**Hand-over after the visit: servo axis for small routers and packing machines**

The customer builds small routers and packing machines and wants one AC servo motor with its matching driver and both connecting cables. They now buy motor and driver separately and lose days matching them. Across similar customers we expect 20,000 kits a year. It is a middle-priced product, and buyers compare prices.

**Motor**
- 1.5 kW: 7.16 N m continuous, 14.32 N m peak, 2,000 rpm.
- Starts and stops all day, in air up to 40 °C.
- A belt pulls up to 490 N sideways, at worst at the shaft's end, with 150 N along it. Bearings must last 20,000 hours.
- The machine's face takes a 130 mm square flange with a 110 mm spigot and four M8 bolts on a 145 mm circle. The bolts go in from the motor's side with 16 mm washers.
- The pulley needs a 22 mm shaft with a 6 mm key, reaching 57 mm from that face.
- At most 240 mm behind the face and 8 kg, since one person lifts it into place.
- IP65 against dust and wash-down.
- Position within the turn known at switch-on, to 17 bits, with no backlash between shaft and feedback.

**Driver**
- Cabinet space 95 mm wide, 230 high and 195 deep, not counting the plugs in front; at most 2.5 kg.
- Two M5 panel screws, 190 mm apart one above the other, driven from the front.
- 220 V on one or three phases, behind a 16 A breaker.
- The machine's control cable ends in a 25-pin D-sub, its RS485 bus in an RJ45.
- The stop button must take the torque away even if the driver's software hangs.

**Our side**
We make motors and their electronics. Our press makes one piece a stroke, and our winding machines' needles need a free lane of 3 mm.

---

## What the belt and the cycle ask for

Power fits the rating: 7.16 N m × 209 rad/s = 1.5 kW. The belt is the hard load on the shaft. With 490 N at the shaft's end, 71.5 mm ahead of the front bearing's middle, and 143 mm between bearings:

- front bearing: 490 × 214.5 / 143 = 735 N
- rear bearing: 490 × 71.5 / 143 = 245 N

The driver has to shed its own losses, taken as 4 % or 60 W, plus up to 60 W of braking heat.

## Four choices that set the layout

| Choice | Taken | Alternative | Why it loses |
|---|---|---|---|
| Torque path | Rotor straight on the output shaft | 6,000 rpm motor with a 3:1 gear | It needs only 2.4 N m, but the gear's backlash lies between shaft and feedback |
| Winding | Twelve teeth, one coil each; ends stand 13 mm out | Coils spread over several slots | Their ends cross over one another, so each turn has more wire outside the core: more copper and more loss for the same torque |
| Motor frame | Extruded housing between two cast shields | One cast barrel with its flange | 1° of draft over 109 mm is 1.9 mm a side, all to be bored away |
| Driver cooling | Fan blowing into fins | Fins alone | 13 fins × 2 × 22.5 × 193 mm = 0.11 m²; at 10 W/m²K and 40 K that sheds 45 W, not 120 |

## Making 7.16 N m in a 55 mm core

The rotor is 68 mm across its magnets, with ten poles. The force at its surface is 7.16 / 0.034 = 211 N over 11,700 mm², or 18 kPa, and twice that at peak. A 0.3 mm glass wrap holds the magnets and leaves 0.7 mm of air to the 70 mm stator bore. The two magnet rows are offset by 3°. With twelve slots and ten poles cogging repeats every 6°, so the rows oppose each other.

Each tooth carries 40 turns of 1.25 mm wire, four coils a phase. At a design value of 0.9 N m/A:

- rated current: 7.16 / 0.9 = 8 A, or 6.5 A/mm²
- induced voltage between lines at 2,000 rpm: 0.9 × 209 / √3 = 109 V warm, and 118 V cold, well under the supply
- copper loss: 160 turns of 0.163 m make 0.49 Ω a phase when hot, so 3 × 8² × 0.49 = 94 W

The slot openings are 3 mm, and a 3 mm lane stays free between neighbouring coils for the needle. Afterwards a moulded wedge closes each slot and parts its two coils.

The stator is 0.2 mm larger than its bore, and the housing is shrunk over it at 220 °C. About 0.08 mm is left at 105 °C. Round a 3 mm wall that presses with 70,000 × 0.08 / 122 × 3 / 61 = 2.3 MPa and, at a friction of 0.1, holds about 290 N m against 14.32, so the pin only clocks the core.

## Shaft, bearings and feedback

The front bearing is a 6205, held both ways by shoulders and circlips. The rear 6204 floats against a wave washer of 90 N, so the shaft can grow. With 150 N of thrust and the washer's 90 N, the front bearing carries 0.56 × 735 + 1.9 × 240 = 868 N. At a 14 kN rating that gives (14,000 / 868)³ million turns, about 35,000 hours at 2,000 rpm.

The shaft is C45. In the relief groove behind the 22 mm end, bending is 490 × 50 / 974 mm³ = 25 MPa. Even tripled by the notch that is 75 MPa, and C45 bears about 250 MPa in reversed bending.

A bought 17-bit magnetic encoder reads a magnet on the shaft's own end, across 1.7 mm, so no coupling adds play. Its pilot bore is cut in one chucking with the rear bearing's seat.

## Keeping water out and bolt heads clear

A lip seal runs ahead of the front bearing. Three rings seal the frame joints, and three gaskets the socket box and the sockets. The rings are 1.5 mm cord, squeezed by 22 %.

The housing's corner channels lie 64 mm from the axis. A 16 mm washer on the 145 mm circle reaches in to 64.5 mm, so it lies flat. The front shield's own screws sit in notches at the flange's edges, their heads 2 mm below the face.

## Driver: one cold wall, two boards

A die-cast heat sink is the driver's backbone. Its foot meets the panel, and fins and fan stand on its left. Power module, rectifier, braking resistor and heat sensor are screwed to its right, with the power board over them and the control board 12 mm further out. The fan gives 28 m³/h in free air, about 9 W/K, so 120 W warms the air by at least 13 K. Behind the front edge, cover and fins are bevelled at the corners so that a screwdriver leaning 4° reaches the panel screws.

The 311 V bus has four 390 µF, 400 V capacitors. Peak torque needs 14.32 / 0.9 = 16 A, or 22.5 A at the wave's crest, against the module's 30 A, which is for a case at 25 °C. The enable input shuts the gate pulses' buffer without the controller's help.

## Pieces at 20,000 a year

| Pieces | Material | Process | What it asks of the shape |
|---|---|---|---|
| Housing | 6063-T6 | Extruded, sawn, bored, tapped | One section; screw holes run through it |
| Shields, encoder cover, socket box, heat sink | A380 | Die-cast; seats machined, the socket box only drilled and tapped | Draft, ribs, cored lobes, 0.5 mm on machined faces |
| Stator and rotor sheets | M400-50A | Stamped, interlocked | One strip each, since the press makes one piece a stroke |
| Tooth insulators, slot wedges | PA6-GF30 V0 | Injection moulded | Draft; one plain pull |
| Slot liners, insulating film | PET; PC V0 | Die-cut | Flat blanks; liners creased |
| Shaft; encoder hub | C45; brass | Turned; shaft seats ground | Relief at each ground shoulder |
| Shell, front, fan cover | PC-ABS V0 | Injection moulded | 2 mm walls, 0.6° draft |
| Terminal cover, display lid | PC V0 | Injection moulded | Slides at hinges and catches |
| Keypad; gaskets | Silicone; NBR | Pressed; die-cut | Thin webs; flat sheet |
| Three boards | FR4 | Etched and soldered | Holes in the power board, through which module and rectifier are screwed down |

Bearings, seals, magnets, encoder, sockets, plugs, fan, power parts and the shell's label are bought.

## Wires that allow the joints to open

The motor's leads lie in a loop in the socket box, so the socket can be lifted and soldered. The encoder's lead goes once round the encoder for the same reason. Both cables have right-angle plugs and leave sideways, which adds nothing to the length. In the driver, the key board's ribbon hangs beside the control board, away from the live parts.

## Building and mending it

1. Stack, line, wind, wedge and varnish the stator; shrink the housing over it.
2. Build the rotor into the front shield and guide both into the stator.
3. Add wave washer and rear shield, then socket box, hub, encoder and cover.
4. On the heat sink, fit resistor and sensor, then the power board with its module and rectifier, then the control board.
5. Add fan, fan cover, shell, its label and front.

To change the encoder, its socket is drawn out and unsoldered; then four cover screws and two of its own free it. The fan cover's screws face sideways and the fan's plug sits under the shell, so in a tight cabinet the driver leaves the panel for a new fan. Under that shell the bus capacitors hold ½ × 0.00156 F × (311 V)² = 75 J at switch-off, and left alone they could keep it. A 68 kΩ bleed resistor across them, on the power board, brings even 400 V down to 50 V in 68,000 × 0.00156 × ln 8 = 221 s, or 265 s with capacitors 20 % over their value. It sheds 1.4 W at 311 V and is rated for 5 W. A yellow label on the shell's right side therefore says to wait 5 minutes before it is opened.

## Check against the brief

| Target | Verdict |
|---|---|
| 7.16 N m continuous at 40 °C | To be tested: 94 W of copper loss, plus iron loss |
| 14.32 N m peak | To be tested; how long the module bears 22.5 A near the heat sink's 85 °C trip has to be worked out from its losses |
| Starts and stops all day | Not shown: mean torque and braking heat, at most 60 W, have to be worked out from the load's inertia and cycle, which the customer must give |
| 2,000 rpm | Met at rated torque: 109 V induced, on a 220 V supply; peak torque at full speed to be tested |
| 490 N and 150 N, 20,000 h | Shaft met: 75 of 250 MPa. Bearings: about 35,000 h by fatigue; their grease's life at running heat has to be worked out |
| Flange, bolts, shaft, key | Met: 130 mm square, 110 h7 spigot, four 9 mm holes on 145 mm, 22 h6 shaft 57 mm out, 6 mm key |
| 240 mm, 8 kg | Met: 216 mm, 7.1 kg estimated |
| IP65 | To be tested |
| 17 bits, no backlash | Met by encoder and direct shaft; accuracy to be tested |
| Driver space, 2.5 kg | Met with the lids shut: 85.8 wide, 209 high with the brake plug, 173.5 deep with the lid's tab; 2.15 kg estimated |
| Panel screws from the front | Met: 144 × tan 4° − 6.5 puts the driver's axis 3.6 mm outside the case, enough for a 6 mm blade |
| 220 V, 16 A breaker | To be tested: rated load takes about 14 A on one phase, and peaks take more, to be compared with its trip curve |
| D-sub and RJ45 | RJ45 met. The D-sub port has 25 pins; ask whether the cable's has sockets |
| Stop without software | Torque off: met by the enable input. Holding a hanging head: missed |
| Press and needle | Met: one outline per strip; slot openings and lane 3 mm |
| Price | Not costed; to be done, and set against rival kits, before release |

Limits and open points:

- The enable input is no certified safe-torque-off, so the machine also needs a mains contactor. Which safety level its stop must reach is still to be asked.
- There is no brake; a hanging load needs its own. On a router that load is the head, which drops when the stop button takes the torque away, so no kit for such an axis may be released without a spring-applied brake on the head's side of the belt, which the same button sets. That need is missed, and the model still lacks this brake: its torque, its place and how far the head falls before it bites have to be worked out from the head's weight and the pulleys, which the customer must give.
- The cables hold about 2.3 m (power) and 1.9 m (encoder); distant cabinets need longer ones, so the customer must name the distance.
- The RS485 clamps are for static and bursts, not lightning.
- The capacitors stand 6 mm behind the vents, so the driver belongs in a closed cabinet.
- The short-circuit trip's timing must be shown by test.

design.py (build123d, millimetres) builds the pieces and their assembly, and ends with product, the parts list, where each made piece names the folder of its shop programs. Its other words: bodies: what moves as one, the first standing still; joins: how the copies of a body hold; joints: a tree, each at 0 in the pose drawn; holds_by: the pair that keeps a setting, or hand, or load; stops: copies that meet at the end of a range; followers: pushed along until they touch; cables: drawn only; order: each copy with the way it comes from, and how far; show: about six seconds of the product at work; stands: false if it is held, hung or bolted down; mounted: what a wall, door or bench holds; in_place: wound, tied or threaded where it sits; limbs: a latch, tab or flap that bends as part of its piece; carries: the load of its use; yearly: how many are made in a year; spec: the ratings, loads, sizes and flows of such a product; drives: what moves each axis. Part 1 of 3:

FILE: design.py
"""AC servo kit: 130 mm motor of 1.5 kW, its 220 V drive, and the power and encoder cables."""

import functools
import math

from build123d import *


# ---------------------------------------------------------------- Motor: z runs back from the flange face, y is up
FRAME = 130  # square of flange and housing
FLANGE_T, FLANGE_CORNER_D = 12, 165
MOUNT_PCD, MOUNT_HOLE = 145, 9  # IEC 60072 flange: four holes 9 on 145
SPIGOT_D, SPIGOT_H = 109.98, 5  # 110 h7
TIE_X, TIE_Y = -58, 35  # one shield screw; the others follow at quarter turns
NOTCH_W, NOTCH_DEPTH = 11.5, 7
HOUSING_END, REAR_END, COVER_END = 121, 176, 216
LOBE, CHANNEL_R = 42, 64  # half width of the housing's flats, and the floor of its corner channels, which clears the 16 mm washers of the M8 flange bolts
GROOVES, GROOVE_W, GROOVE_DEPTH = (19.5, 25, 30.5), 2.5, 2
STOCK = 0.5  # on the cast faces that are machined
REGISTER_D, REGISTER_H, REGISTER_PLAY = 123, 6, 0.04
CORD, GLAND_W, GLAND_DEPTH = 1.5, 2, 1.15  # sealing rings, squeezed by 22 %
HOUSING_BORE = 120  # as extruded
GASKET_T = 0.8

SHAFT_D, SHAFT_OUT, SHAFT_TAP = 21.99, 57, 16  # 22 h6 with M6 in its end
KEY_W, KEY_L, KEY_AT, KEYWAY_DEPTH = 6, 40, -32, 3.5  # DIN 6885 A
FRONT_BEARING, FRONT_BEARING_AT = (25, 52, 15), 7  # 6205
REAR_BEARING, REAR_BEARING_AT = (20, 47, 14), 150.5  # 6204
JOURNAL_FIT = 0.01  # k5
SEAL_AT = -3
WAVE_H = 2.2
CORE_SEAT_D, CORE_FIT = 30, 0.06  # knurled
STUB_D, SHAFT_END, CENTRE_DEPTH = 7.98, 188.5, 2.5
STUB_FLAT, STUB_FLAT_L = 0.5, 6  # in line with the keyway, for the hub's first set screw

STACK_AT, SHEET, SHEETS = 36, 0.5, 110
STACK = SHEET * SHEETS
STACK_END, STACK_MID = STACK_AT + STACK, STACK_AT + STACK / 2
STATOR_D, STATOR_FIT, STATOR_BORE = 122, 0.2, 70  # shrunk in at 220 C; 0.08 of the fit is left when the motor runs at 105 C
LOCK_PIN_D, LOCK_PIN_L, LOCK_PIN_AT, LOCK_NOTCH = 4, 6, 80, (4, 58.7)  # clocks the stack, with its leads at their hole
INTERLOCK_D, INTERLOCK_H, INTERLOCK_FIT, INTERLOCK_PCD = 2, 0.25, 0.02, 117  # half-sheared pegs that hold each sheet to the next
TEETH, TOOTH_W, SHOE_AT, YOKE_AT, SLOT_OPENING = 12, 8.5, 38.2, 54.2, 3
PEG_AT, PEG_D = 55.5, 3
LINER_T, LINER_R, LINER_OVER, LINER_LIP = 0.25, 0.5, 2.5, SLOT_OPENING / 2 + 0.1
SADDLE_H, SADDLE_R, COIL_FROM, COIL_TO = 4.6, 2, 39, 53.9
NEEDLE_LANE = SLOT_OPENING  # left free down the middle of each slot for the winder's needle
WEDGE_W, WEDGE_BACK, WEDGE_WEB, WEDGE_TIP = 7.2, 38, 1.4, 55.6
CORE_D, ROTOR_D, WRAP_T = 61, 68, 0.3
CORE_HOLES, CORE_HOLE_D, CORE_HOLE_PCD = 5, 6, 45  # the rotor is balanced in two planes, by putty in their mouths
POLES, MAGNET_ARC, MAGNET_EDGE, SKEW, BOND = 10, 30, 1.4, 3, 0.03

BOX_AT, BOX_W, BOX_H, BOX_WALL = 95, 48, 26.2, 3
BOX_SCREW_XS, BOX_EAR_W, BOX_EAR_TOP = (-8.2, 8.2), 7, 5  # inside the gasket
SOCKET_W, SOCKET_T, SOCKET_PITCH, SOCKET_HOLE = 39.5, 2.5, 31, 23  # flanged circular socket
SOCKET_COLLAR, SOCKET_THREAD, SOCKET_H, CONTACT_PCD = 28, 20, 16, 9  # M20 x 1 under the dust cap
CAP_D, CAP_H, CAP_BORE = 32, 17.5, SOCKET_COLLAR - 0.7
LEAD_HOLE_AT, LEAD_HOLE_D = 107, 10
LUG_T = 0.8
COVER_D, COVER_WALL, COVER_EAR_PCD, COVER_EAR_T = 85, 3.5, 96, 5
COVER_SEAT_D, COVER_SEAT_H = 79, 5
PEDESTAL_W, PEDESTAL_TOP, PEDESTAL_AT = 42, 62, 196
ENCODER_D, ENCODER_H, ENCODER_PCD, ENCODER_EAR_T = 35, 14.7, 40, 4.5
ENCODER_AT, PILOT_D, PILOT_H, PILOT_PLAY = REAR_END + COVER_SEAT_H, 28, 2, 0.02  # its seat is level with the cover's spigot, so that a driver reaches the hub
HUB_D, HUB_H, HUB_BORE, HUB_DEPTH, HUB_SCREW_AT = 14, 10, 8, 6, 3.5
SENSE_MAGNET = (6, 2)

# ---------------------------------------------------------------- Drive: x across its front, y back from it, z up
WIDE, DEEP, HIGH = 85.8, 170.5, 203
WALL, DRAFT, EDGE_R = 2, 0.6, 1.5
SPLIT_X, SPLIT_Y = 24.2, 20  # seams: fan cover to shell, and front to both
FOOT_T, FIX_X, FIX_Z, FIX_PITCH, FIX_D, FIX_LEG_Z = 4, 8.3, 6.5, 190, 6, 3
DRIVER_WAY = 23  # behind the fan cover's face, its corners and the fins' are bevelled this far: a driver that leans 4 degrees reaches each panel screw
VENT_W, VENT_L, VENT_PITCH, VENT_FIRST, VENTS, VENT_ROWS, VENT_ROW_PITCH = 3, 22, 5.5, 120, 8, 8, 24
WIDE_VENT_W, WIDE_VENT_AT = 4, 165
PLATE_Y, PLATE_ZS, PLATE_DEPTH = (43.3, 94.8), ((56, 115), (116.2, 147)), 0.3  # sunk fields for the rating plates
WARNING_Z, LABEL_T = (22, 54.8), 0.2  # a third field, for the warning label
RECESS = 9.7  # depth of the port and terminal recesses
PORT_X, PORT_TOP, PORT_WINDOW = 59.5, 124, ((60.6, 77.4), (10, 122))
TERMINAL_X, TERMINAL_Z, TERMINAL_WINDOW = 53.4, (16.4, 114), ((28.9, 47.5), (20.6, 110))
EARTH_NOTCH, EARTH_SCREWS, EARTH_Z, EARTH_FACE, EARTH_TAP = (44, 12.2), (29.9, 38.8), 6, 4, 7.5
LID_Z, LID_CHEEK, LID_PIVOT, LID_PIN_D, LID_OPEN = 140, 8.3, (9.5, 198), 3, 108
LID_TAB_W, LID_TAB_H, LID_TAB_OUT = 18.7, 7.6, 3
PANEL_Y, LID_T, REBATE = 4.5, 1.5, 1.9
FLAP_T, FLAP_PIVOT, FLAP_PIN_D, FLAP_PIN_L, FLAP_OPEN = 1.6, (51.1, 2.1), 2, 6, 95
PLAY, PIN_PLAY = 0.3, 0.2  # round the lids and their pins
CHEEK_BOSS_D, CHEEK_SPRING = 7, 0.5  # each cheek is sprung this far by a boss, whose friction holds the lid open
CATCH_X, CATCH_W, CATCH_T, CATCH_IN, CATCH_Y, CATCH_END, CATCH_DEPTH = 28.6, 3, 1, 1.6, 7.7, 9.5, 0.4  # the terminal cover's two catches
CATCH_RAMP, LIP_LEAD_IN = 25, 0.6
HOOK_W, HOOK_XS, HOOK_Y, BARB, BARB_PLAY = 8, (53, 73), 32, 0.7, 0.2  # the front's hooks
CATCH_YS = (46, 140)  # the heat sink's barbs

BASE_X, PAD_X, SINK_FRONT, SINK_GAP = (28, 32), 34, 22.5, 2.4
FIN_FIRST, FIN_PITCH, FINS, FIN_ROOT, FIN_TIP_X, FIN_DRAFT = 30, 10, 13, 3.2, 5.5, 1.9
FAN_AT, FAN_X, FAN_LEAD_AT = (85, 75), 21, (85, 7.5)
COVER_POSTS, COVER_POST_X = [(y, z) for y in (30, 150) for z in (35, 168)], 5
BOARD_T, POWER_X, SPACER = 1.6, 46, 12
CONTROL_X = POWER_X + BOARD_T + SPACER
SPACER_POSTS = [(30, 21), (95, 21), (30, 141), (95, 141)]
SCREW_POSTS = [(160, 21), (30, 190), (120, 153)]
MODULE_AT, MODULE, MODULE_SCREWS, MODULE_SCREWS_ASIDE, MODULE_ROWS = (75, 56), (22, 44.4, 5.4), 39.3, 0.85, 25.23  # SDIP-25L
MODULE_SIGNAL_PINS = (0, 2.35, 5.95, 8.3, 10.65, 14.25, 16.6, 20.2, 22.55, 24.9, 28.5, 30.85, 34.45, 36.8, 39.15, 41.5)
MODULE_POWER_PINS = (41.45, 36.75, 32.05, 27.35, 20.85, 14.35, 9.65, 4.95, 0.25)
BRIDGE_AT, BRIDGE, BRIDGE_PIN_Y, BRIDGE_PITCH = (65, 118), (25, 35, 5.5), 49, 7.5  # GUFP
RESISTOR_AT, RESISTOR, RESISTOR_SCREWS = (145, 80), (24, 100, 6), 90
SENSOR_AT, SENSOR, SENSOR_PORT_AT = (98, 56), (7, 7, 0.8), (130, 20)  # the thermistor's ring, on the heat sink beside the power module
BOND_AT, BOND_BOSS_D, BOND_PAD_AT, BOND_HOLE = (65, 8.3), 9.6, (40, 21), 1.8  # the earth wire from the PE terminals to the heat sink
CAPACITORS, CAPACITOR_D, CAPACITOR_H, CAPACITOR_PITCH = [(145, 178), (145, 141), (108, 178), (145, 104)], 35, 30, 10  # their vents stand 6 off the shell and 8 from its outside
BLEED_AT, BLEED, BLEED_PITCH, BLEED_RISE = (65, 160), (8, 24), 30, 3  # the resistor that drains them: diameter and length, and its height off the board
POLE_X, POLE_LOW, POLE_PITCH, POLE_COUNT, POLE_PIN_Y, POLE_FACE = 37.9, 27.2, 9.525, 9, 19, 9
PORT_AXIS, CN1_Z, CN2_Z, CN3_Z, CN4_Z = 68.5, 94.6, 50.5, 26.3, 14.6
DSUB_25, DSUB_9 = (53, 47.04, 39, 25), (30.8, 24.99, 16.9, 9)  # IEC 60807-3: flange, jack screws, shell, contacts
DSUB_SHELL_ROW = 19.8  # where their shells are soldered in
BRAKE_PORT_AT, BRAKE_PORT_PITCH, BRAKE_PORT_W, BRAKE_PLUG_T = (55, 184), 7.62, 23, 15
RESISTOR_PADS, FAN_PORT_AT, RIBBON_PORT_AT = [(76, 191), (84, 191)], (140, 20), (50, 139)
CUT_OUT_PADS = [(111, 135), (116, 135)]  # for the leads of the resistor's thermal switch
STACKER_AT, STACKER_PINS = (120, 58), 10
KEY_BOARD_Y, KEY_BOARD_AT, KEY_BOARD_SIZE, KEY_BOARD_SCREWS, KEY_BOARD_PORT = 12, (55, 167), (50, 46), (43, 39), (13, -12)
DIGITS_UP, DIGITS, KEYS_UP, KEY_PITCH, KEYS, KEY_D = 7, (38, 14, 7), -9, 10.5, 4, 6
POST_HOLE, KEY_BOARD_HOLE, ACCESS_HOLE = 3.2, 2.4, 6  # the screws of module and rectifier go in through the board
BOARD_FRONT = RECESS + WALL + 0.5
POWER_OUTLINE = [(BOARD_FRONT, 15), (165, 15), (165, 197), (25, 197), (25, 126), (BOARD_FRONT, 126)]
CONTROL_OUTLINE = [(BOARD_FRONT, 8), (124, 8), (124, 76), (118, 82), (118, 147), (25, 147), (25, 126), (BOARD_FRONT, 126)]

# ---------------------------------------------------------------- The kit on the floor
DRIVE_AT, DRIVE_TURN = (107, -135), -65
PLUG_D, PLUG_BODY_D, PLUG_MOUTH, PLUG_TAIL = 23, 15, 34, 40
POWER_PLUG_AT, ENCODER_PLUG_AT, POWER_PLUG_ROLL = (-20, -255, -80), (8, -269, -50), 30  # x, y, and where the mouth points
DSUB_PLUG_AT, DSUB_HOOD = (-76, -202, -110), (31, 32, 14)
CRIMPS = [(-66, -147, 190), (-63, -156, 212), (-61, -163, 222), (-57, -168, 232)]
POWER_CABLE_D, ENCODER_CABLE_D, CORE_WIRE_D, CRIMP_D, SLEEVE_L = 7, 4.6, 2.2, 4, 22
CORE_MARKER_L, CORE_MARKER_AT = 6, 4
COIL_AT, COIL_TURN, COIL_STRETCH, TIE_ANGLE = (40, -153), -37, 28, 38

MOTOR = Pos(0, 0, FRAME / 2) * Location(Plane.YZ)
DRIVE = Location((*DRIVE_AT, 0), (0, 0, DRIVE_TURN))
UP, DOWN = (Align.CENTER, Align.CENTER, Align.MIN), (Align.CENTER, Align.CENTER, Align.MAX)


def polar(radius, angle):
    return radius * math.cos(math.radians(angle)), radius * math.sin(math.radians(angle))


def turned(point, angle):
    return polar(math.hypot(*point), math.degrees(math.atan2(point[1], point[0])) + angle)


def square(pitch, x=0, y=0, rise=None):
    return [(x + i * pitch / 2, y + j * (rise or pitch) / 2) for i, j in ((-1, -1), (1, -1), (1, 1), (-1, 1))]


def span(middle, size):
    return middle - size / 2, middle + size / 2


TIES = [turned((TIE_X, TIE_Y), 90 * k) for k in range(4)]
MOUNTS = [polar(MOUNT_PCD / 2, 45 + 90 * k) for k in range(4)]
COVER_EARS = [polar(COVER_EAR_PCD / 2, 45 + 90 * k) for k in range(4)]
ENCODER_EARS = [(-ENCODER_PCD / 2, 0), (ENCODER_PCD / 2, 0)]
STATOR_INTERLOCKS = [polar(INTERLOCK_PCD / 2, 360 / TEETH * (k + 0.5)) for k in range(0, TEETH, 2)]
ROTOR_INTERLOCKS = [polar(CORE_HOLE_PCD / 2, 360 / CORE_HOLES * (k + 0.5)) for k in range(CORE_HOLES)]
POLE_ZS = [POLE_LOW + k * POLE_PITCH for k in range(POLE_COUNT)]
MODULE_HOLES = [(MODULE_AT[0] + MODULE_SCREWS_ASIDE, z) for z in span(MODULE_AT[1], MODULE_SCREWS)]
RESISTOR_HOLES = [(RESISTOR_AT[0], z) for z in span(RESISTOR_AT[1], RESISTOR_SCREWS)]
PADS = [(MODULE_AT, MODULE), (BRIDGE_AT, BRIDGE), (RESISTOR_AT, RESISTOR), (SENSOR_AT, SENSOR)]
MODULE_FIRST = MODULE_AT[1] - MODULE_SIGNAL_PINS[-1] / 2
MODULE_SIGNALS = [(MODULE_AT[0] + MODULE_ROWS / 2, MODULE_FIRST + z) for z in MODULE_SIGNAL_PINS]
MODULE_POWERS = [(MODULE_AT[0] - MODULE_ROWS / 2, MODULE_FIRST + z) for z in MODULE_POWER_PINS]
BRIDGE_PINS = [(BRIDGE_PIN_Y, BRIDGE_AT[1] + (2 - k) * BRIDGE_PITCH) for k in range(5)]
POLE_PINS = [(POLE_PIN_Y, z) for z in POLE_ZS]
CAPACITOR_PINS = [(y, at[1]) for at in CAPACITORS for y in span(at[0], CAPACITOR_PITCH)]
BLEED_PINS = [(y, BLEED_AT[1]) for y in span(BLEED_AT[0], BLEED_PITCH)]
KEY_XS = [(k - (KEYS - 1) / 2) * KEY_PITCH for k in range(KEYS)]
KEY_BOARD_HOLES = square(KEY_BOARD_SCREWS[0], rise=KEY_BOARD_SCREWS[1])


# ================================================================ Shared features
def ring(points):
    """A solid of revolution about z through (radius, z); a third number rounds that corner."""
    with BuildPart() as body:
        with BuildSketch(Plane.XZ) as section:
            Polygon(*[p[:2] for p in points], align=None)
            for p in points:
                if len(p) == 3:
                    fillet(section.vertices().sort_by_distance((p[0], p[1], 0))[0], p[2])
        revolve(axis=Axis.Z)
    return body.part


def block(x, y, z, pull="z", draft=0, radius=0):
    """A block over three spans. With draft it narrows from the first end of the span named by pull to the second."""
    spans, k = (x, y, z), "xyz".index(pull)
    across, along, rise = spans[(k + 1) % 3], spans[(k + 2) % 3], spans[k][1] - spans[k][0]
    origin = [spans[k][0] if i == k else sum(s) / 2 for i, s in enumerate(spans)]
    plane = Plane(origin, [i == (k + 1) % 3 for i in range(3)], [math.copysign(i == k, rise) for i in range(3)])
    with BuildPart() as body:
        with BuildSketch(plane) as foot:
            Rectangle(abs(across[1] - across[0]), abs(along[1] - along[0]))
            if radius:
                fillet(foot.vertices(), radius)
        extrude(amount=abs(rise), taper=draft)
    return body.part


def peg(at, way, d, length, draft=0):
    """A round post or hole from a point along a direction, which narrows by its draft."""
    with BuildPart() as body:
        with Locations(Plane(at, z_dir=way).location):
            if draft:
                Cone(d / 2, d / 2 - length * math.tan(math.radians(draft)), length, align=UP)
            else:
                Cylinder(d / 2, length, align=UP)
    return body.part


def register(face, way, d, height):
    """The turned outline of a spigot with its sealing ring's groove and lead-in, from the face that it stands on."""
    r, (near, far) = (d - REGISTER_PLAY) / 2, span(height / 2 - 0.2, GLAND_W)
    steps = [(r, 0), (r, near), (r - GLAND_DEPTH, near), (r - GLAND_DEPTH, far), (r, far), (r, height - 0.5), (r - 0.5, height)]
    return [(radius, face + way * z) for radius, z in steps]


# ================================================================ Motor: frame
def body_outline(inset=0):
    """The section of housing and rear shield: four grooved flats and four corner channels. The top keeps a land for the socket box."""
    half, lobe, floor = FRAME / 2 - inset, LOBE - inset, CHANNEL_R - inset
    with BuildSketch() as outline:
        Rectangle(2 * half, 2 * lobe)
        Rectangle(2 * lobe, 2 * half)
        fillet([v for v in outline.vertices() if math.hypot(v.X, v.Y) > half + 5], 2)
        with BuildSketch() as web:
            Circle(floor)
            Rectangle(2 * half - 4, 2 * half - 4, mode=Mode.INTERSECT)
        for side in range(4):
            with Locations(Rot(0, 0, 90 * side)):
                with Locations(*[(half, s * at) for at in GROOVES[side == 1:] for s in (-1, 1)]):
                    RectangleRounded(2 * GROOVE_DEPTH, GROOVE_W + 2 * inset, 0.8, mode=Mode.SUBTRACT)
    return outline.sketch


HOUSING_FRONT_BORE = [(REGISTER_D / 2 + 0.6, FLANGE_T), (REGISTER_D / 2, FLANGE_T + 1), (REGISTER_D / 2, FLANGE_T + REGISTER_H + 1), (STATOR_D / 2, FLANGE_T + REGISTER_H + 2), (STATOR_D / 2, STACK_END), (HOUSING_BORE / 2, STACK_END)]
HOUSING_REAR_BORE = [(REGISTER_D / 2 + 0.6, HOUSING_END), (REGISTER_D / 2, HOUSING_END - 1), (REGISTER_D / 2, HOUSING_END - REGISTER_H - 0.5), (HOUSING_BORE / 2, HOUSING_END - REGISTER_H - 0.5)]
TIE_TAP, TIE_CORE = 15, 4.2


def make_housing():
    with BuildPart() as housing:
        extrude(Pos(0, 0, FLANGE_T) * body_outline(), HOUSING_END - FLANGE_T)
        add(ring([(0, FLANGE_T), *HOUSING_FRONT_BORE, *HOUSING_REAR_BORE[::-1], (0, HOUSING_END)]), mode=Mode.SUBTRACT)
        for x, y in TIES:  # extruded screw ports, tapped M5 at both ends
            add([peg((x, y, FLANGE_T), (0, 0, 1), TIE_CORE, HOUSING_END), peg((x, y, FLANGE_T), (0, 0, 1), 5, TIE_TAP), peg((x, y, HOUSING_END), (0, 0, -1), 5, TIE_TAP)], mode=Mode.SUBTRACT)
        for x, z, d in [*[(x, BOX_AT, 3) for x in BOX_SCREW_XS], (0, BOX_AT, 4), (0, LOCK_PIN_AT, LOCK_PIN_D), (0, LEAD_HOLE_AT, LEAD_HOLE_D)]:  # all under the socket box
            add(peg((x, FRAME / 2, z), (0, -1, 0), d, 10), mode=Mode.SUBTRACT)
    return housing.part


FRONT_BOSS_END, FRONT_WEB, FRONT_THROAT = 29, (1.5, 6), 18
FRONT_SEAT_END = FRONT_BEARING_AT + FRONT_BEARING[2]
FRONT_SPIGOT = [(51, -SPIGOT_H), (SPIGOT_D / 2 - 0.5, -SPIGOT_H), (SPIGOT_D / 2, 0.5 - SPIGOT_H), (SPIGOT_D / 2, 0)]
FRONT_SEAL_BORE = [(20.4, SEAL_AT), (20, SEAL_AT + 1), (20, SEAL_AT + 7), (FRONT_THROAT, SEAL_AT + 7), (FRONT_THROAT, FRONT_WEB[1])]
FRONT_BEARING_BORE = [(26.6, FRONT_BOSS_END), (25.99, FRONT_BOSS_END - 1), (25.99, FRONT_BEARING_AT), (21.5, FRONT_BEARING_AT)]  # 52 N7
FRONT_CLIP_GROOVE = (27.5, FRONT_SEAT_END, FRONT_SEAT_END + 2.15)  # DIN 472, 52 x 2
FRONT_REGISTER = register(FLANGE_T, 1, REGISTER_D, REGISTER_H)


def front_shield_pockets():
    """The flange is cored out from behind, round the register, where the housing covers it"""
    back, depth = FLANGE_T + STOCK, 8
    with BuildPart() as pockets:
        with BuildSketch(Plane.XY.offset(back)):
            SlotArc(CenterArc((0, 0), 64.3, 110, 18), 3.4)
            with Locations(polar(64.3, 141.5)):
                Circle(3.4 / 2)
        extrude(amount=-depth, taper=3.5)
        with BuildSketch(Plane.XY.offset(back)):  # narrower beside the flange bolt, whose washer lies flat
            SlotArc(CenterArc((0, 0), CHANNEL_R - 0.9, 128, 13), 1.8)
        extrude(amount=-5.5, taper=3.5)
        add([peg((-TIE_Y, 58.3, back), (0, 0, -1), 8, depth + 0.5, 3.5), *[peg((x, y, back), (0, 0, -1), 4.4, depth, 3.5) for x, y in ((-60.2, 23.6), (-59.6, 45.4), (-44.6, 59.6))]])
    return [solid.rotate(Axis.Z, 90 * k) for solid in pockets.solids() for k in range(4)]


@functools.cache
def front_shield_casting():
    back, top, (floor, inner) = FLANGE_T + STOCK, FLANGE_T + REGISTER_H + STOCK, FRONT_WEB
    with BuildPart() as casting:
        with BuildSketch(Plane.XY.offset(back)) as flange:
            Rectangle(FRAME, FRAME)
            Circle(FLANGE_CORNER_D / 2, mode=Mode.INTERSECT)
            fillet(flange.vertices(), 5)
        extrude(amount=-back - STOCK, taper=1.3)
        add(peg((0, 0, -STOCK), (0, 0, 1), 118, back + STOCK), mode=Mode.SUBTRACT)
        add(ring([(19.7, SEAL_AT), (19.3, 3.5), (17.6, 3.5), (17.4, inner), (21.9, inner), (22, 7.5), (25, 7.5), (25.7, FRONT_BOSS_END), (30.4, FRONT_BOSS_END), (31.2, inner, 1.5), (58.2, inner, 1.5),
                  (58.8, top), (61.8, top), (62.1, back), (62.1, -STOCK), (55.6, -STOCK), (55.3, -SPIGOT_H - STOCK), (52, -SPIGOT_H - STOCK), (51.5, floor, 1.5), (27.5, floor, 1.5), (27, SEAL_AT, 1)]))
        with PolarLocations(0, 4, 45):
            add(block((26, 53), span(0, 3), (floor + 0.5, -1), "z", 8))
        with PolarLocations(0, 6):
            add(block((29, 60), span(0, 3.5), (inner - 0.5, 14), "z", 3))
        with PolarLocations(0, 4):  # notches for the heads of the shield screws
            add(block((TIE_X + NOTCH_W / 2, -FRAME / 2 - NOTCH_W), span(TIE_Y, NOTCH_W), (-STOCK, NOTCH_DEPTH), "z", 3, NOTCH_W / 2 - 0.2), mode=Mode.SUBTRACT)
        add(front_shield_pockets(), mode=Mode.SUBTRACT)
        add([peg((x, y, -STOCK), (0, 0, 1), MOUNT_HOLE - 0.4, back + STOCK, 2.7) for x, y in MOUNTS], mode=Mode.SUBTRACT)
    return casting.part


def make_front_shield():
    r, near, far = FRONT_CLIP_GROOVE
    with BuildPart() as shield:
        add(front_shield_casting())
        add(ring([(51, -8), *FRONT_SPIGOT, (90, 0), (90, -8)]), mode=Mode.SUBTRACT)
        add(ring([(90, FLANGE_T), *FRONT_REGISTER, (56, FLANGE_T + REGISTER_H), (56, 20), (90, 20)]), mode=Mode.SUBTRACT)
        add(ring([(0, SEAL_AT), *FRONT_SEAL_BORE, (FRONT_THROAT, FRONT_BEARING_AT), *FRONT_BEARING_BORE[2::-1], (0, FRONT_BOSS_END)]), mode=Mode.SUBTRACT)
        add(peg((0, 0, near), (0, 0, 1), 2 * r, far - near), mode=Mode.SUBTRACT)
        with Locations(*MOUNTS):
            Hole(MOUNT_HOLE / 2)
        with Locations(*TIES):
            Hole(5.5 / 2)
    return shield.part


REAR_BOSS_AT, REAR_WALL_AT, PILOT_END = 146.5, 171.5, 168.5
REAR_SEAT_END = REAR_BEARING_AT + REAR_BEARING[2] + WAVE_H
REAR_BEARING_BORE = [(24.1, REAR_BOSS_AT), (23.51, REAR_BOSS_AT + 1), (23.51, REAR_SEAT_END), (18, REAR_SEAT_END)]  # 47 H7: the outer ring floats
REAR_REGISTER = register(HOUSING_END, -1, REGISTER_D, REGISTER_H)
COVER_REGISTER = register(REAR_END, 1, COVER_SEAT_D, COVER_SEAT_H)
PILOT_BORE = [(PILOT_D / 2 + 0.5, ENCODER_AT), (PILOT_D / 2, ENCODER_AT - 0.5), (PILOT_D / 2, PILOT_END)]  # 28 H7, bored in one chucking with the bearing's seat
COVER_TAP, ENCODER_TAP = 8, 6.5


def rear_shield_pockets():
    """The eight lobes are cored out from the joint face; the shield's screws pass through four of them"""
    front, corners = HOUSING_END - STOCK, [(60.2, 22.8), (62.7, 39), (49.6, 39)]
    with BuildPart() as pockets:
        for side in (1, -1):
            with BuildSketch(Plane.XY.offset(front)) as lobe:
                Polygon(*[(x, side * y) for x, y in corners][::side], align=None)
                fillet(lobe.vertices(), 2.3)
            extrude(amount=REAR_WALL_AT - front, taper=1)
    return [solid.rotate(Axis.Z, 90 * k) for solid in pockets.solids() for k in range(4)]


@functools.cache
def rear_shield_casting():
    front, mouth, top = HOUSING_END - STOCK, HOUSING_END - REGISTER_H - STOCK, REAR_END + COVER_SEAT_H + STOCK
    with BuildPart() as casting:
        loft([Pos(0, 0, front) * body_outline(), Pos(0, 0, REAR_END) * body_outline(0.65)], ruled=True)
        add(ring([(0, mouth), (61.8, mouth), (62.1, front), (0, front)]))
        add(ring([(35.5, REAR_END), (36, top), (39.8, top), (40.1, REAR_END)]))
        add(ring([(0, REAR_END), (0, REAR_WALL_AT + 1), (22.8, REAR_WALL_AT + 1, 1), (23.2, REAR_END)]), mode=Mode.SUBTRACT)  # the encoder's seat stands in a hollow
        add([peg((x, y, REAR_WALL_AT), (0, 0, 1), d, top - REAR_WALL_AT, 3) for (x, y), d in [((0, 0), ENCODER_D + 1.5), *[(at, 8) for at in ENCODER_EARS]]])
        add(ring([(0, mouth), (58.9, mouth), (57.8, REAR_WALL_AT, 2), (28.2, REAR_WALL_AT, 1.5), (27.4, REAR_BOSS_AT), (23.2, REAR_BOSS_AT), (22.6, REAR_SEAT_END - STOCK), (18.6, REAR_SEAT_END - STOCK),
                  (18.4, PILOT_END, 1), (PILOT_D / 2 - 0.3, PILOT_END), (PILOT_D / 2 - 0.8, top), (0, top)]), mode=Mode.SUBTRACT)
        with PolarLocations(0, 4, 45):  # ribs, with bosses for the cover's screws
            add(block((26, 60), span(0, 3), (REAR_WALL_AT + 1, 158), "z", 2.5))
            add(peg((COVER_EAR_PCD / 2, 0, REAR_WALL_AT + 1), (0, 0, -1), 9, 9.5, 3))
        add([*rear_shield_pockets(), *[peg((x, y, REAR_END), (0, 0, -1), 6, REAR_END - REAR_WALL_AT, 3) for x, y in TIES]], mode=Mode.SUBTRACT)
    return casting.part


def make_rear_shield():
    with BuildPart() as shield:
        add(rear_shield_casting())
        add(ring([(90, HOUSING_END), *REAR_REGISTER, (56, HOUSING_END - REGISTER_H), (56, 110), (90, 110)]), mode=Mode.SUBTRACT)
        add(ring([(45, REAR_END), *COVER_REGISTER, *PILOT_BORE, (0, PILOT_END), (0, 185), (45, 185)]), mode=Mode.SUBTRACT)
        add(ring([(0, REAR_BOSS_AT), *REAR_BEARING_BORE, (0, REAR_SEAT_END)]), mode=Mode.SUBTRACT)
        add([peg((x, y, REAR_END), (0, 0, -1), 4, COVER_TAP) for x, y in COVER_EARS], mode=Mode.SUBTRACT)
        add([peg((x, y, ENCODER_AT), (0, 0, -1), 3, ENCODER_TAP) for x, y in ENCODER_EARS], mode=Mode.SUBTRACT)
    return shield.part


COVER_BORE = [(COVER_SEAT_D / 2 + 0.5, REAR_END), (COVER_SEAT_D / 2, REAR_END + 0.8), (COVER_SEAT_D / 2, REAR_END + COVER_SEAT_H + 0.5), (38, REAR_END + COVER_SEAT_H + 0.5)]
SOCKET_TAP = 6


def cover_room():
    r = COVER_D / 2 - COVER_WALL
    return ring([(0, REAR_END - STOCK), (r, REAR_END - STOCK), (r - 1, COVER_END - 3, 2), (0, COVER_END - 3)])


def pedestal_well():
    """The way from the encoder's socket down into the cover, between the four screw bosses."""
    with BuildPart() as well:
        with BuildSketch(Plane((0, PEDESTAL_TOP, PEDESTAL_AT), (1, 0, 0), (0, -1, 0))) as mouth:
            Rectangle(PEDESTAL_W - 8, SOCKET_PITCH - 6)
            Rectangle(SOCKET_PITCH - 6, PEDESTAL_W - 9)
            fillet(mouth.vertices(), 2)
        extrude(amount=29, taper=1.6)
    return well.part


@functools.cache
def encoder_cover_casting():
    front, r = REAR_END - STOCK, COVER_D / 2
    with BuildPart() as casting:
        add(ring([(0, front), (r, front), (r - 0.7, COVER_END, 4), (0, COVER_END)]))
        add(block(span(0, PEDESTAL_W), (20, PEDESTAL_TOP + 5), (front, COVER_END), "z", 1))
        add(block(span(0, COVER_D), (PEDESTAL_TOP, FRAME), (front, COVER_END)), mode=Mode.SUBTRACT)
        with PolarLocations(0, 4, 45):
            add(block((30, COVER_EAR_PCD / 2 + 5.5), span(0, 11), (front, REAR_END + COVER_EAR_T), "z", 2, 5.3))
        add([cover_room(), pedestal_well()], mode=Mode.SUBTRACT)
    return casting.part


def make_encoder_cover():
    with BuildPart() as cover:
        add(encoder_cover_casting())
        add(ring([(0, 170), (80, 170), (80, REAR_END), *COVER_BORE, (0, COVER_BORE[-1][1])]), mode=Mode.SUBTRACT)
        add([peg((x, y, REAR_END), (0, 0, 1), 4.5, COVER_EAR_T) for x, y in COVER_EARS], mode=Mode.SUBTRACT)
        add([peg((x, PEDESTAL_TOP, z), (0, -1, 0), 3, SOCKET_TAP) for x, z in square(SOCKET_PITCH, 0, PEDESTAL_AT)], mode=Mode.SUBTRACT)
    return cover.part


BOX_RIM, BOX_BOSS_AT = SOCKET_T + GASKET_T, 16.5


def box_ears():
    """Two ribs whose feet stand on the bare housing: they set the gasket's squeeze and earth the box."""
    with BuildPart() as ears:
        for way in (1, -1):
            tip = BOX_SCREW_XS[1] - BOX_EAR_W / 2
            add(block((way * 10.5, way * (BOX_W / 2 - 1.5)), span(0, BOX_EAR_W + 1), (BOX_H - 1, 0), "z", 1.2))
            add(block((way * tip, way * (BOX_GASKET[2] / 2 - 0.6)), span(0, BOX_EAR_W), (BOX_EAR_TOP, -GASKET_T), "z", 1.2, BOX_EAR_W / 2 - 0.5))
    return ears.solids()


def box_room():
    inside, arm = BOX_W - 2 * BOX_WALL, SOCKET_PITCH - 7
    with BuildPart() as room:
        add(block(span(0, inside), span(0, inside), (0, BOX_BOSS_AT), "z", 1.2, 2.5))
        for size in ((inside - 1.4, arm), (arm, inside - 1.4)):  # between the bosses for the socket's screws
            add(block(span(0, size[0]), span(0, size[1]), (BOX_BOSS_AT, BOX_H - BOX_WALL), "z", 2, 2.5))
    return room.part


def box_well():
    """The socket's hole; a driver reaches the box's two screws and the earth screw through it."""
    return peg((0, 0, BOX_H), (0, 0, -1), SOCKET_HOLE + 0.6, BOX_H - BOX_EAR_TOP, 1.2)


@functools.cache
def socket_box_casting():
    with BuildPart() as casting:
        add(block(span(0, BOX_W), span(0, BOX_W), (0, BOX_H + BOX_RIM), "z", 1, 4))
        fillet(casting.edges().group_by(Axis.Z)[-1], 1.5)
        add(box_room(), mode=Mode.SUBTRACT)
        add(box_ears())
        add([box_well(), block(span(0, SOCKET_W + 2), span(0, SOCKET_W + 2), (BOX_H + BOX_RIM, BOX_H), "z", 4, 3)], mode=Mode.SUBTRACT)
    return casting.part


def make_socket_box():
    with BuildPart() as box:
        add(socket_box_casting())
        add([peg((x, 0, -GASKET_T), (0, 0, 1), 3.4, BOX_EAR_TOP + GASKET_T) for x in BOX_SCREW_XS], mode=Mode.SUBTRACT)
        add([peg((x, y, BOX_H), (0, 0, -1), 3, SOCKET_TAP) for x, y in square(SOCKET_PITCH)], mode=Mode.SUBTRACT)
    return box.part


GASKET_SHEET, GASKET_HOLE = 1, 3.1  # squeezed to GASKET_T
BOX_GASKET, SOCKET_GASKET = (BOX_W - 1, 4, BOX_W - 8), (SOCKET_W + 0.7, 3, SOCKET_HOLE)  # width, corner, window


def make_box_gasket():
    width, radius, window = BOX_GASKET
    with BuildPart() as gasket:
        with BuildSketch():
            RectangleRounded(width, width, radius)
            RectangleRounded(window, window, radius / 2, mode=Mode.SUBTRACT)
        extrude(amount=GASKET_SHEET)
    return gasket.part


def make_socket_gasket():
    width, radius, window = SOCKET_GASKET
    with BuildPart() as gasket:
        with BuildSketch():
            RectangleRounded(width, width, radius)
            Circle(window / 2, mode=Mode.SUBTRACT)
            with Locations(*square(SOCKET_PITCH)):
                Circle(GASKET_HOLE / 2, mode=Mode.SUBTRACT)
        extrude(amount=GASKET_SHEET)
    return gasket.part


# ================================================================ Motor: stator and rotor
def slot_outline():
    """One slot about +x, from its opening round to the other side of it; a third number rounds that corner."""
    half = 180 / TEETH
    side = [(STATOR_BORE / 2 - 1, SLOT_OPENING / 2), (STATOR_BORE / 2 + 1.2, SLOT_OPENING / 2), (*turned((SHOE_AT, -TOOTH_W / 2), half), 0.5), (*turned((YOKE_AT, -TOOTH_W / 2), half), 0.5)]
    return [*side, (YOKE_AT / math.cos(math.radians(half)), 0), *[(x, -y, *r) for x, y, *r in side[::-1]]]


def interlock_pegs(places):
    return [peg((x, y, SHEET), (0, 0, 1), INTERLOCK_D + INTERLOCK_FIT, INTERLOCK_H) for x, y in places]


def interlock_pits(places):
    return [peg((x, y, 0), (0, 0, 1), INTERLOCK_D, INTERLOCK_H) for x, y in places]


def make_stator_lamination():
    with BuildSketch() as slot:
        Polygon(*[p[:2] for p in slot_outline()[::-1]], align=None)
        for p in slot_outline():
            if len(p) == 3:
                fillet(slot.vertices().sort_by_distance((p[0], p[1], 0))[0], p[2])
    with BuildPart() as lamination:
        with BuildSketch():
            Circle((STATOR_D + STATOR_FIT) / 2)
            Circle(STATOR_BORE / 2, mode=Mode.SUBTRACT)
            with PolarLocations(0, TEETH, 180 / TEETH):
                add(slot.sketch, mode=Mode.SUBTRACT)
            with PolarLocations(PEG_AT, TEETH):
                Circle(PEG_D / 2, mode=Mode.SUBTRACT)
            with Locations((0, LOCK_NOTCH[1])):
                Rectangle(LOCK_NOTCH[0], LOCK_PIN_L, align=(Align.CENTER, Align.MIN), mode=Mode.SUBTRACT)
        extrude(amount=SHEET)
        add(interlock_pegs(STATOR_INTERLOCKS))
        add(interlock_pits(STATOR_INTERLOCKS), mode=Mode.SUBTRACT)
    return lamination.part


def shoe_back(y, inset):
    """The place at y on the back of a tooth's shoe, that far off the steel, in a slot that lies about +x."""
    (x0, y0), (x1, y1, _) = slot_outline()[1:3]
    lean = math.atan2(x1 - x0, y1 - y0)
    return x0 + (y - y0) * math.tan(lean) + inset * math.cos(lean), y - inset * math.sin(lean)


def liner_path(inset):
    """The liner's line round that slot: its lips cover the shoes up to the opening."""
    half, flank, yoke = 180 / TEETH, -TOOTH_W / 2 - inset, YOKE_AT - inset
    (x0, y0), (x1, y1) = (turned(shoe_back(y, inset), -half) for y in (LINER_LIP, SLOT_OPENING))
    side = [turned(corner, half) for corner in ((x0, y0), (x0 + (x1 - x0) * (flank - y0) / (y1 - y0), flank), (yoke, flank))]
    return [*side, (yoke / math.cos(math.radians(half)), 0), *[(x, -y) for x, y in side[::-1]]]


def make_slot_liner():
    with BuildPart() as liner:
        with BuildSketch():
            with BuildLine():
                FilletPolyline(*liner_path(0), radius=LINER_R + LINER_T)
                FilletPolyline(*liner_path(LINER_T), radius=LINER_R)
                for end in (0, -1):
                    Line(liner_path(0)[end], liner_path(LINER_T)[end])
            make_face()
        extrude(amount=STACK + 2 * LINER_OVER, dir=(0, 0, 1))
    return liner.part


def make_slot_wedge():
    """Pushed in after winding: its head shuts the slot over the liner's lips, and its web parts the two coils."""
    length = STACK + 2 * LINER_OVER
    nose, edge = (shoe_back(y, LINER_T + BOND) for y in (LINER_LIP, WEDGE_W / 2))
    side = [nose, edge, (WEDGE_BACK, edge[1])]
    with BuildPart() as wedge:
        with BuildSketch():
            Polygon(*[(x, -y) for x, y in side], *side[::-1], align=None)
        extrude(amount=length)
        add(block((WEDGE_BACK, WEDGE_TIP), span(0, WEDGE_WEB), (0, length), "x", 0.55))
    return wedge.part


CUFF = SADDLE_H - SADDLE_R  # the insulator's inner flange begins this high, over the liners' ends


def insulator_hollow():
    return block((COIL_FROM + 1, YOKE_AT - 1.5), span(0, TOOTH_W - 4), (0, CUFF), "z", 3, 0.5)


def make_tooth_insulator():
    with BuildPart() as insulator:
        with BuildSketch(Plane.YZ.offset(COIL_FROM - 1)) as saddle:
            Rectangle(TOOTH_W, SADDLE_H, align=(Align.CENTER, Align.MIN))
            fillet(saddle.vertices().group_by(Axis.Y)[-1], SADDLE_R)
        extrude(amount=YOKE_AT + 1 - (COIL_FROM - 1))
        add(block((COIL_FROM - 1.3, COIL_FROM - 0.1), span(0, 17), (CUFF, SADDLE_H + 4.7), "z", 1))
        add(block((YOKE_AT + 0.1, YOKE_AT + 2.2), span(0, 25), (0, SADDLE_H + 8.5), "z", 1))
        add(block((YOKE_AT + 1, PEG_AT + 2.5), span(0, 7), (0, 2), "z", 1))
        add(insulator_hollow(), mode=Mode.SUBTRACT)
        add(peg((PEG_AT, 0, 0), (0, 0, -1), PEG_D - 0.1, 3, 1))
    return insulator.part


def make_coil():
    """40 turns of 1.25 mm wire round one tooth, drawn as their envelope, which they fill to 52 %"""
    inner_w, inner_l, half = TOOTH_W + 2 * LINER_T + 0.1, STACK + 2 * SADDLE_H, math.pi / TEETH
    with BuildPart() as coil:
        for x in (COIL_FROM, COIL_TO):
            build = x * math.tan(half) - NEEDLE_LANE / 2 / math.cos(half) - inner_w / 2
            with BuildSketch(Plane.YZ.offset(x)):
                RectangleRounded(inner_w + 2 * build, inner_l + 2 * build, build + SADDLE_R)
        loft()
        with BuildSketch(Plane.YZ):
            RectangleRounded(inner_w, inner_l, SADDLE_R)
        extrude(amount=YOKE_AT, mode=Mode.SUBTRACT)
        chamfer(coil.faces().sort_by(Axis.X)[-1].inner_wires()[0].edges(), LINER_R)
    return coil.part


def make_rotor_lamination():
    with BuildPart() as lamination:
        with BuildSketch():
            Circle(CORE_D / 2)
            Circle(CORE_SEAT_D / 2, mode=Mode.SUBTRACT)
            with PolarLocations(CORE_HOLE_PCD / 2, CORE_HOLES):
                Circle(CORE_HOLE_D / 2, mode=Mode.SUBTRACT)
        extrude(amount=SHEET)
        add(interlock_pegs(ROTOR_INTERLOCKS))
        add(interlock_pits(ROTOR_INTERLOCKS), mode=Mode.SUBTRACT)
    return lamination.part


def make_magnet():
    seat, half = CORE_D / 2 + BOND, MAGNET_ARC / 2
    with BuildPart() as magnet:
        with BuildSketch():
            with BuildLine():
                ThreePointArc(polar(seat, -half), (seat, 0), polar(seat, half))
                ThreePointArc(polar(seat + MAGNET_EDGE, -half), (ROTOR_D / 2, 0), polar(seat + MAGNET_EDGE, half))
                for side in (-half, half):
                    Line(polar(seat, side), polar(seat + MAGNET_EDGE, side))
            make_face()
        extrude(amount=STACK / 2 - 0.1, dir=(0, 0, 1))
    return magnet.part


def make_magnet_wrap():
    with BuildPart() as wrap:
        Cylinder(ROTOR_D / 2 + WRAP_T, STACK, align=UP)
        Hole(ROTOR_D / 2)
    return wrap.part


FRONT_JOURNAL, REAR_JOURNAL = (FRONT_BEARING[0] + JOURNAL_FIT) / 2, (REAR_BEARING[0] + JOURNAL_FIT) / 2
CORE_SEAT, COLLAR, COLLAR_END = (CORE_SEAT_D + CORE_FIT) / 2, 17.5, STACK_END + 5
REAR_JOURNAL_END = REAR_BEARING_AT + REAR_BEARING[2] + 1
SHAFT_FRONT = [(SHAFT_D / 2 - 1, -SHAFT_OUT), (SHAFT_D / 2, 1 - SHAFT_OUT), (SHAFT_D / 2, -SPIGOT_H - 2), (FRONT_JOURNAL - 0.8, -SPIGOT_H - 2), (FRONT_JOURNAL, -SPIGOT_H), (FRONT_JOURNAL, FRONT_SEAT_END),
               (14.3, FRONT_SEAT_END), (14.8, FRONT_SEAT_END + 0.5), (14.8, STACK_AT - 2), (CORE_SEAT, STACK_AT - 1), (CORE_SEAT, STACK_END), (COLLAR, STACK_END)]
SHAFT_REAR = [(STUB_D / 2 - 0.5, SHAFT_END), (STUB_D / 2, SHAFT_END - 0.5), (STUB_D / 2, REAR_END), (6.5, REAR_END), (7, REAR_END - 0.5), (7, REAR_JOURNAL_END), (REAR_JOURNAL - 0.5, REAR_JOURNAL_END),
              (REAR_JOURNAL, REAR_JOURNAL_END - 1), (REAR_JOURNAL, REAR_BEARING_AT), (12.5, REAR_BEARING_AT), (13, REAR_BEARING_AT - 0.5), (13, COLLAR_END), (COLLAR, COLLAR_END)]
SHAFT_GROOVE_W, RELIEF = 1.3, 0.25
SHAFT_GROOVES = [(r, z - SHAFT_GROOVE_W, z) for r, z in (  # the circlip's, to DIN 471 25 x 1.2, and a relief at each shoulder
    (SHAFT_D / 2 - RELIEF, -SPIGOT_H - 2), (11.95, FRONT_BEARING_AT), (FRONT_JOURNAL - RELIEF, FRONT_SEAT_END), (REAR_JOURNAL - RELIEF, REAR_BEARING_AT + SHAFT_GROOVE_W), (STUB_D / 2 - RELIEF, REAR_END + SHAFT_GROOVE_W))]

def make_shaft():
    with BuildPart() as shaft:
        add(ring([(0, -SHAFT_OUT), *SHAFT_FRONT, *SHAFT_REAR[::-1], (CENTRE_DEPTH * math.tan(math.radians(30)), SHAFT_END), (0, SHAFT_END - CENTRE_DEPTH)]))
        add([ring([(r, near), (r, far), (COLLAR, far), (COLLAR, near)]) for r, near, far in SHAFT_GROOVES], mode=Mode.SUBTRACT)
        add(peg((0, 0, -SHAFT_OUT), (0, 0, 1), 6, SHAFT_TAP), mode=Mode.SUBTRACT)
        with BuildSketch(Plane((SHAFT_D / 2 - KEYWAY_DEPTH, 0, KEY_AT), (0, 0, 1), (1, 0, 0))):
            SlotOverall(KEY_L, KEY_W)
        extrude(amount=KEY_W, mode=Mode.SUBTRACT)
        add(block((STUB_D / 2 - STUB_FLAT, STUB_D), span(0, STUB_D), (SHAFT_END - STUB_FLAT_L, SHAFT_END)), mode=Mode.SUBTRACT)
    return shaft.part


def make_key():
    with BuildPart() as key:
        with BuildSketch():
            SlotOverall(KEY_L, KEY_W)
        extrude(amount=KEY_W)
        chamfer(key.edges().filter_by(Plane.XY), 0.3)
    return key.part


HUB_SCREW_ANGLES, HUB_EDGE, MAGNET_SEAT_D = (0, 90), 0.3, SENSE_MAGNET[0] + 0.05
HUB_SCREW_TIPS = (STUB_D / 2 - STUB_FLAT, STUB_D / 2)


def make_encoder_hub():
    with BuildPart() as hub:
        Cylinder(HUB_D / 2, HUB_H, align=UP)
        Cylinder(HUB_BORE / 2, HUB_DEPTH, align=UP, mode=Mode.SUBTRACT)
        chamfer(hub.edges().filter_by(GeomType.CIRCLE).filter_by(lambda edge: edge.arc_center.Z != HUB_DEPTH), HUB_EDGE)
        add(peg((0, 0, HUB_H), (0, 0, -1), MAGNET_SEAT_D, SENSE_MAGNET[1]), mode=Mode.SUBTRACT)
        add([peg((0, 0, HUB_SCREW_AT), (*polar(1, a), 0), 3, HUB_D) for a in HUB_SCREW_ANGLES], mode=Mode.SUBTRACT)
    return hub.part


# ================================================================ Motor: bought parts
def make_encoder():
    with BuildPart() as encoder:
        Cylinder(ENCODER_D / 2, ENCODER_H, align=UP)
        with Locations(*ENCODER_EARS):
            Cylinder(3.4, ENCODER_EAR_T, align=UP)
            Hole(1.6)
        add([peg((x, y, ENCODER_EAR_T), (0, 0, 1), 6.4, ENCODER_H) for x, y in ENCODER_EARS], mode=Mode.SUBTRACT)
        Cylinder((PILOT_D - PILOT_PLAY) / 2, PILOT_H, align=DOWN)
        chamfer(encoder.edges().group_by(Axis.Z)[0], 0.3)
        add(peg((0, 0, -PILOT_H), (0, 0, 1), HUB_D + 4, PILOT_H + ENCODER_H - 1.5), mode=Mode.SUBTRACT)  # the hub turns in here, 1.7 under the sensor
        add([peg((*polar(14.5, 45 + 90 * k), ENCODER_H), (0, 0, 1), 4, 1.5, 20) for k in range(4)])
    return encoder.part


SUNK_HEAD = 6.72  # ISO 10642, M3


def contact_places(contacts):
    """They lie alike on both sides of the key, so that plug and socket match face to face."""
    return [polar(CONTACT_PCD / 2, 90 + 360 / contacts * (k + 0.5)) for k in range(contacts)]


def circular_socket(contacts, pin_d):
    with BuildPart() as socket:
        add(block(span(0, SOCKET_W), span(0, SOCKET_W), (0, SOCKET_T), radius=3))
        add(ring([(0, -6), (11, -6), (11, 0), (SOCKET_COLLAR / 2, 0), (SOCKET_COLLAR / 2, 8), (SOCKET_THREAD / 2, 8), (SOCKET_THREAD / 2, SOCKET_T + SOCKET_H), (8.3, SOCKET_T + SOCKET_H), (8.3, 5), (0, 5)]))
        add(block(span(0, 2), (7.2, 9), (5, SOCKET_T + SOCKET_H - 1)))  # key
        with Locations(*[(x, y, SOCKET_T) for x, y in square(SOCKET_PITCH)]):
            CounterSinkHole(3.2 / 2, SUNK_HEAD / 2, SOCKET_T, 90)
        add([peg((*at, -9), (0, 0, 1), pin_d, 23) for at in contact_places(contacts)])
    return socket.part


def make_power_socket():
    return circular_socket(4, 2.5)


def make_encoder_socket():
    return circular_socket(7, 1.5)


def make_dust_cap():
    with BuildPart() as cap:
        add(ring([(CAP_BORE / 2, 0.5), (CAP_D / 2 - 0.5, 0.5), (CAP_D / 2, CAP_H, 0.6), (0, CAP_H), (0, SOCKET_H), (CAP_BORE / 2, SOCKET_H)]))
        add(block((10, CAP_D / 2 + 7.5), span(0, 10), (CAP_H - 1, CAP_H), radius=3))  # pull tab
    return cap.part


def make_earth_lug():
    with BuildPart() as lug:
        Cylinder(4, LUG_T, align=UP)
        add(block((0, 7), span(0, 2.8), (0, LUG_T)))
        add(peg((6.2, 0, 1.65), (1, 0, 0), 3.3, 4.8))
        add(peg((6.2, 0, 1.65), (1, 0, 0), 1.8, 4.8), mode=Mode.SUBTRACT)
        Hole(4.3 / 2)
    return lug.part


def bearing_ring(size, outer):
    """One ring of a sealed ball bearing; the row of balls is drawn as a bead on the outer one."""
    bore, outside, width = size
    split = bore / 2 + 0.16 * (outside - bore)
    near, far = (split + 0.2, outside / 2) if outer else (bore / 2, split)
    with BuildPart() as race:
        add(ring([(near, 0, 0.6 - 0.5 * outer), (far, 0, 0.1 + 0.5 * outer), (far, width, 0.1 + 0.5 * outer), (near, width, 0.6 - 0.5 * outer)]))
        with Locations((0, 0, width / 2)):
            Torus((bore + outside) / 4, 0.14 * (outside - bore) - 0.03 * outer, mode=Mode.ADD if outer else Mode.SUBTRACT)
    return race.part


def sealing_ring(seat_d):
    with BuildPart() as seal:
        Torus((seat_d - GLAND_DEPTH) / 2, CORD / 2)
    return seal.part


def cap_screw(d, length):
    head, key = {3: (5.5, 2.5), 4: (7, 3), 5: (8.5, 4)}[d]
    with BuildPart() as screw:
        add(ring([(0, -length), (0.38 * d, -length), (d / 2, 0.12 * d - length), (d / 2, 0), (head / 2, 0), (head / 2, 0.9 * d), (head / 2 - 0.1 * d, d), (0, d)]))
        with BuildSketch(Plane.XY.offset(d)):
            RegularPolygon(key / 2, 6, major_radius=False)
        extrude(amount=-0.55 * d, mode=Mode.SUBTRACT)
    return screw.part


def pan_screw(d, length):
    head, high = {2.2: (4.2, 1.8), 3: (5.6, 2.4), 4: (8, 3.1)}[d]
    with BuildPart() as screw:
        add(ring([(0, -length), (0.38 * d, -length), (d / 2, 0.12 * d - length), (d / 2, 0), (head / 2, 0), (head / 2, high, 0.55 * high), (0, high)]))
        with BuildSketch(Plane.XY.offset(high)):
            Rectangle(d, 0.22 * d)
            Rectangle(0.22 * d, d)
        extrude(amount=-0.6 * high, mode=Mode.SUBTRACT)
    return screw.part


def make_socket_screw():
    with BuildPart() as screw:
        add(ring([(0, -8), (1.2, -8), (1.5, -7.7), (1.5, 1.5 - SUNK_HEAD / 2), (SUNK_HEAD / 2, 0), (0, 0)]))
        with BuildSketch():
            RegularPolygon(1, 6, major_radius=False)
        extrude(amount=-1.1, mode=Mode.SUBTRACT)
    return screw.part


LOCK_WASHER_D, LOCK_WASHER_T = 7.6, 0.9  # DIN 127 B, M4, pressed flat


def make_lock_washer():
    with BuildPart() as washer:
        Cylinder(LOCK_WASHER_D / 2, LOCK_WASHER_T, align=UP)
        Hole(4.1 / 2)
        add(block((0, LOCK_WASHER_D), span(0, 0.3), (0, LOCK_WASHER_T)), mode=Mode.SUBTRACT)
    return washer.part


def make_stator_pin():
    with BuildPart() as pin:
        Cylinder(LOCK_PIN_D / 2, LOCK_PIN_L, align=DOWN)
        chamfer(pin.edges().filter_by(GeomType.CIRCLE), 0.4)
        Hole(LOCK_PIN_D / 2 - 0.8)
        add(block(span(0, 0.5), (0, LOCK_PIN_D), (-LOCK_PIN_L, 0)), mode=Mode.SUBTRACT)
    return pin.part


def make_set_screw():
    with BuildPart() as screw:
        add(ring([(0, -3), (1, -3), (1.5, -2.5), (1.5, 0), (0, 0)]))
        with BuildSketch():
            RegularPolygon(0.75, 6, major_radius=False)
        extrude(amount=-1.2, mode=Mode.SUBTRACT)
    return screw.part


def make_sense_magnet():
    with BuildPart() as magnet:
        Cylinder(SENSE_MAGNET[0] / 2, SENSE_MAGNET[1], align=UP)
    return magnet.part


# ================================================================ Standard parts
FAN_S = 60  # side of the square frame
FAN_T = 15  # depth of the frame
FAN_P = 50  # pitch of the four screw holes
FAN_HOLE = 4.3  # screw hole
FAN_FL = 7.5  # thickness of each of the two flanges
FAN_BORE = 57  # air duct's inner diameter
FAN_HUB = 29  # rotor hub's diameter
FAN_BLADES = 7  # blades
FAN_ARMS = 3  # struts that hold the motor
FAN_ARM = 2.4  # depth of the struts
FAN_WIRE = 1.2  # lead's outer diameter


def make_fan_frame():
    with BuildPart() as frame:
        with BuildSketch(Plane.XY, Plane.XY.offset(FAN_T - FAN_FL)):
            RectangleRounded(FAN_S, FAN_S, (FAN_S - FAN_P) * 0.42)
        extrude(amount=FAN_FL)
        with Locations((0, 0, FAN_T / 2)):
            Cylinder(FAN_S / 2 - 0.2, FAN_T)
            Cylinder(FAN_BORE / 2, FAN_T, mode=Mode.SUBTRACT)
        with Locations((0, 0, FAN_ARM / 2)):
            Cylinder(FAN_HUB / 2, FAN_ARM)  # motor's base, with the circuit board inside
        reach = (FAN_BORE + 1 - FAN_HUB) / 2 + 1
        for k in range(FAN_ARMS):
            with Locations(Location((0, 0, 0), (0, 0, 360 / FAN_ARMS * k - 90)) * Location((FAN_HUB / 2 - 1 + reach / 2, 0, FAN_ARM / 2))):
                Box(reach, 2 * FAN_WIRE + 1.4, FAN_ARM)
        with Locations(*[(x, y, FAN_T / 2) for x in (-FAN_P / 2, FAN_P / 2) for y in (-FAN_P / 2, FAN_P / 2)]):
            Cylinder(FAN_HOLE / 2, FAN_T, mode=Mode.SUBTRACT)
        with Locations((0, -FAN_HUB / 2 + 1 - FAN_S / 2, FAN_WIRE / 2)):
            Box(2 * FAN_WIRE + 0.1, FAN_S, FAN_WIRE + 0.1, mode=Mode.SUBTRACT)  # the leads' channel, out through the flange
    return frame.part
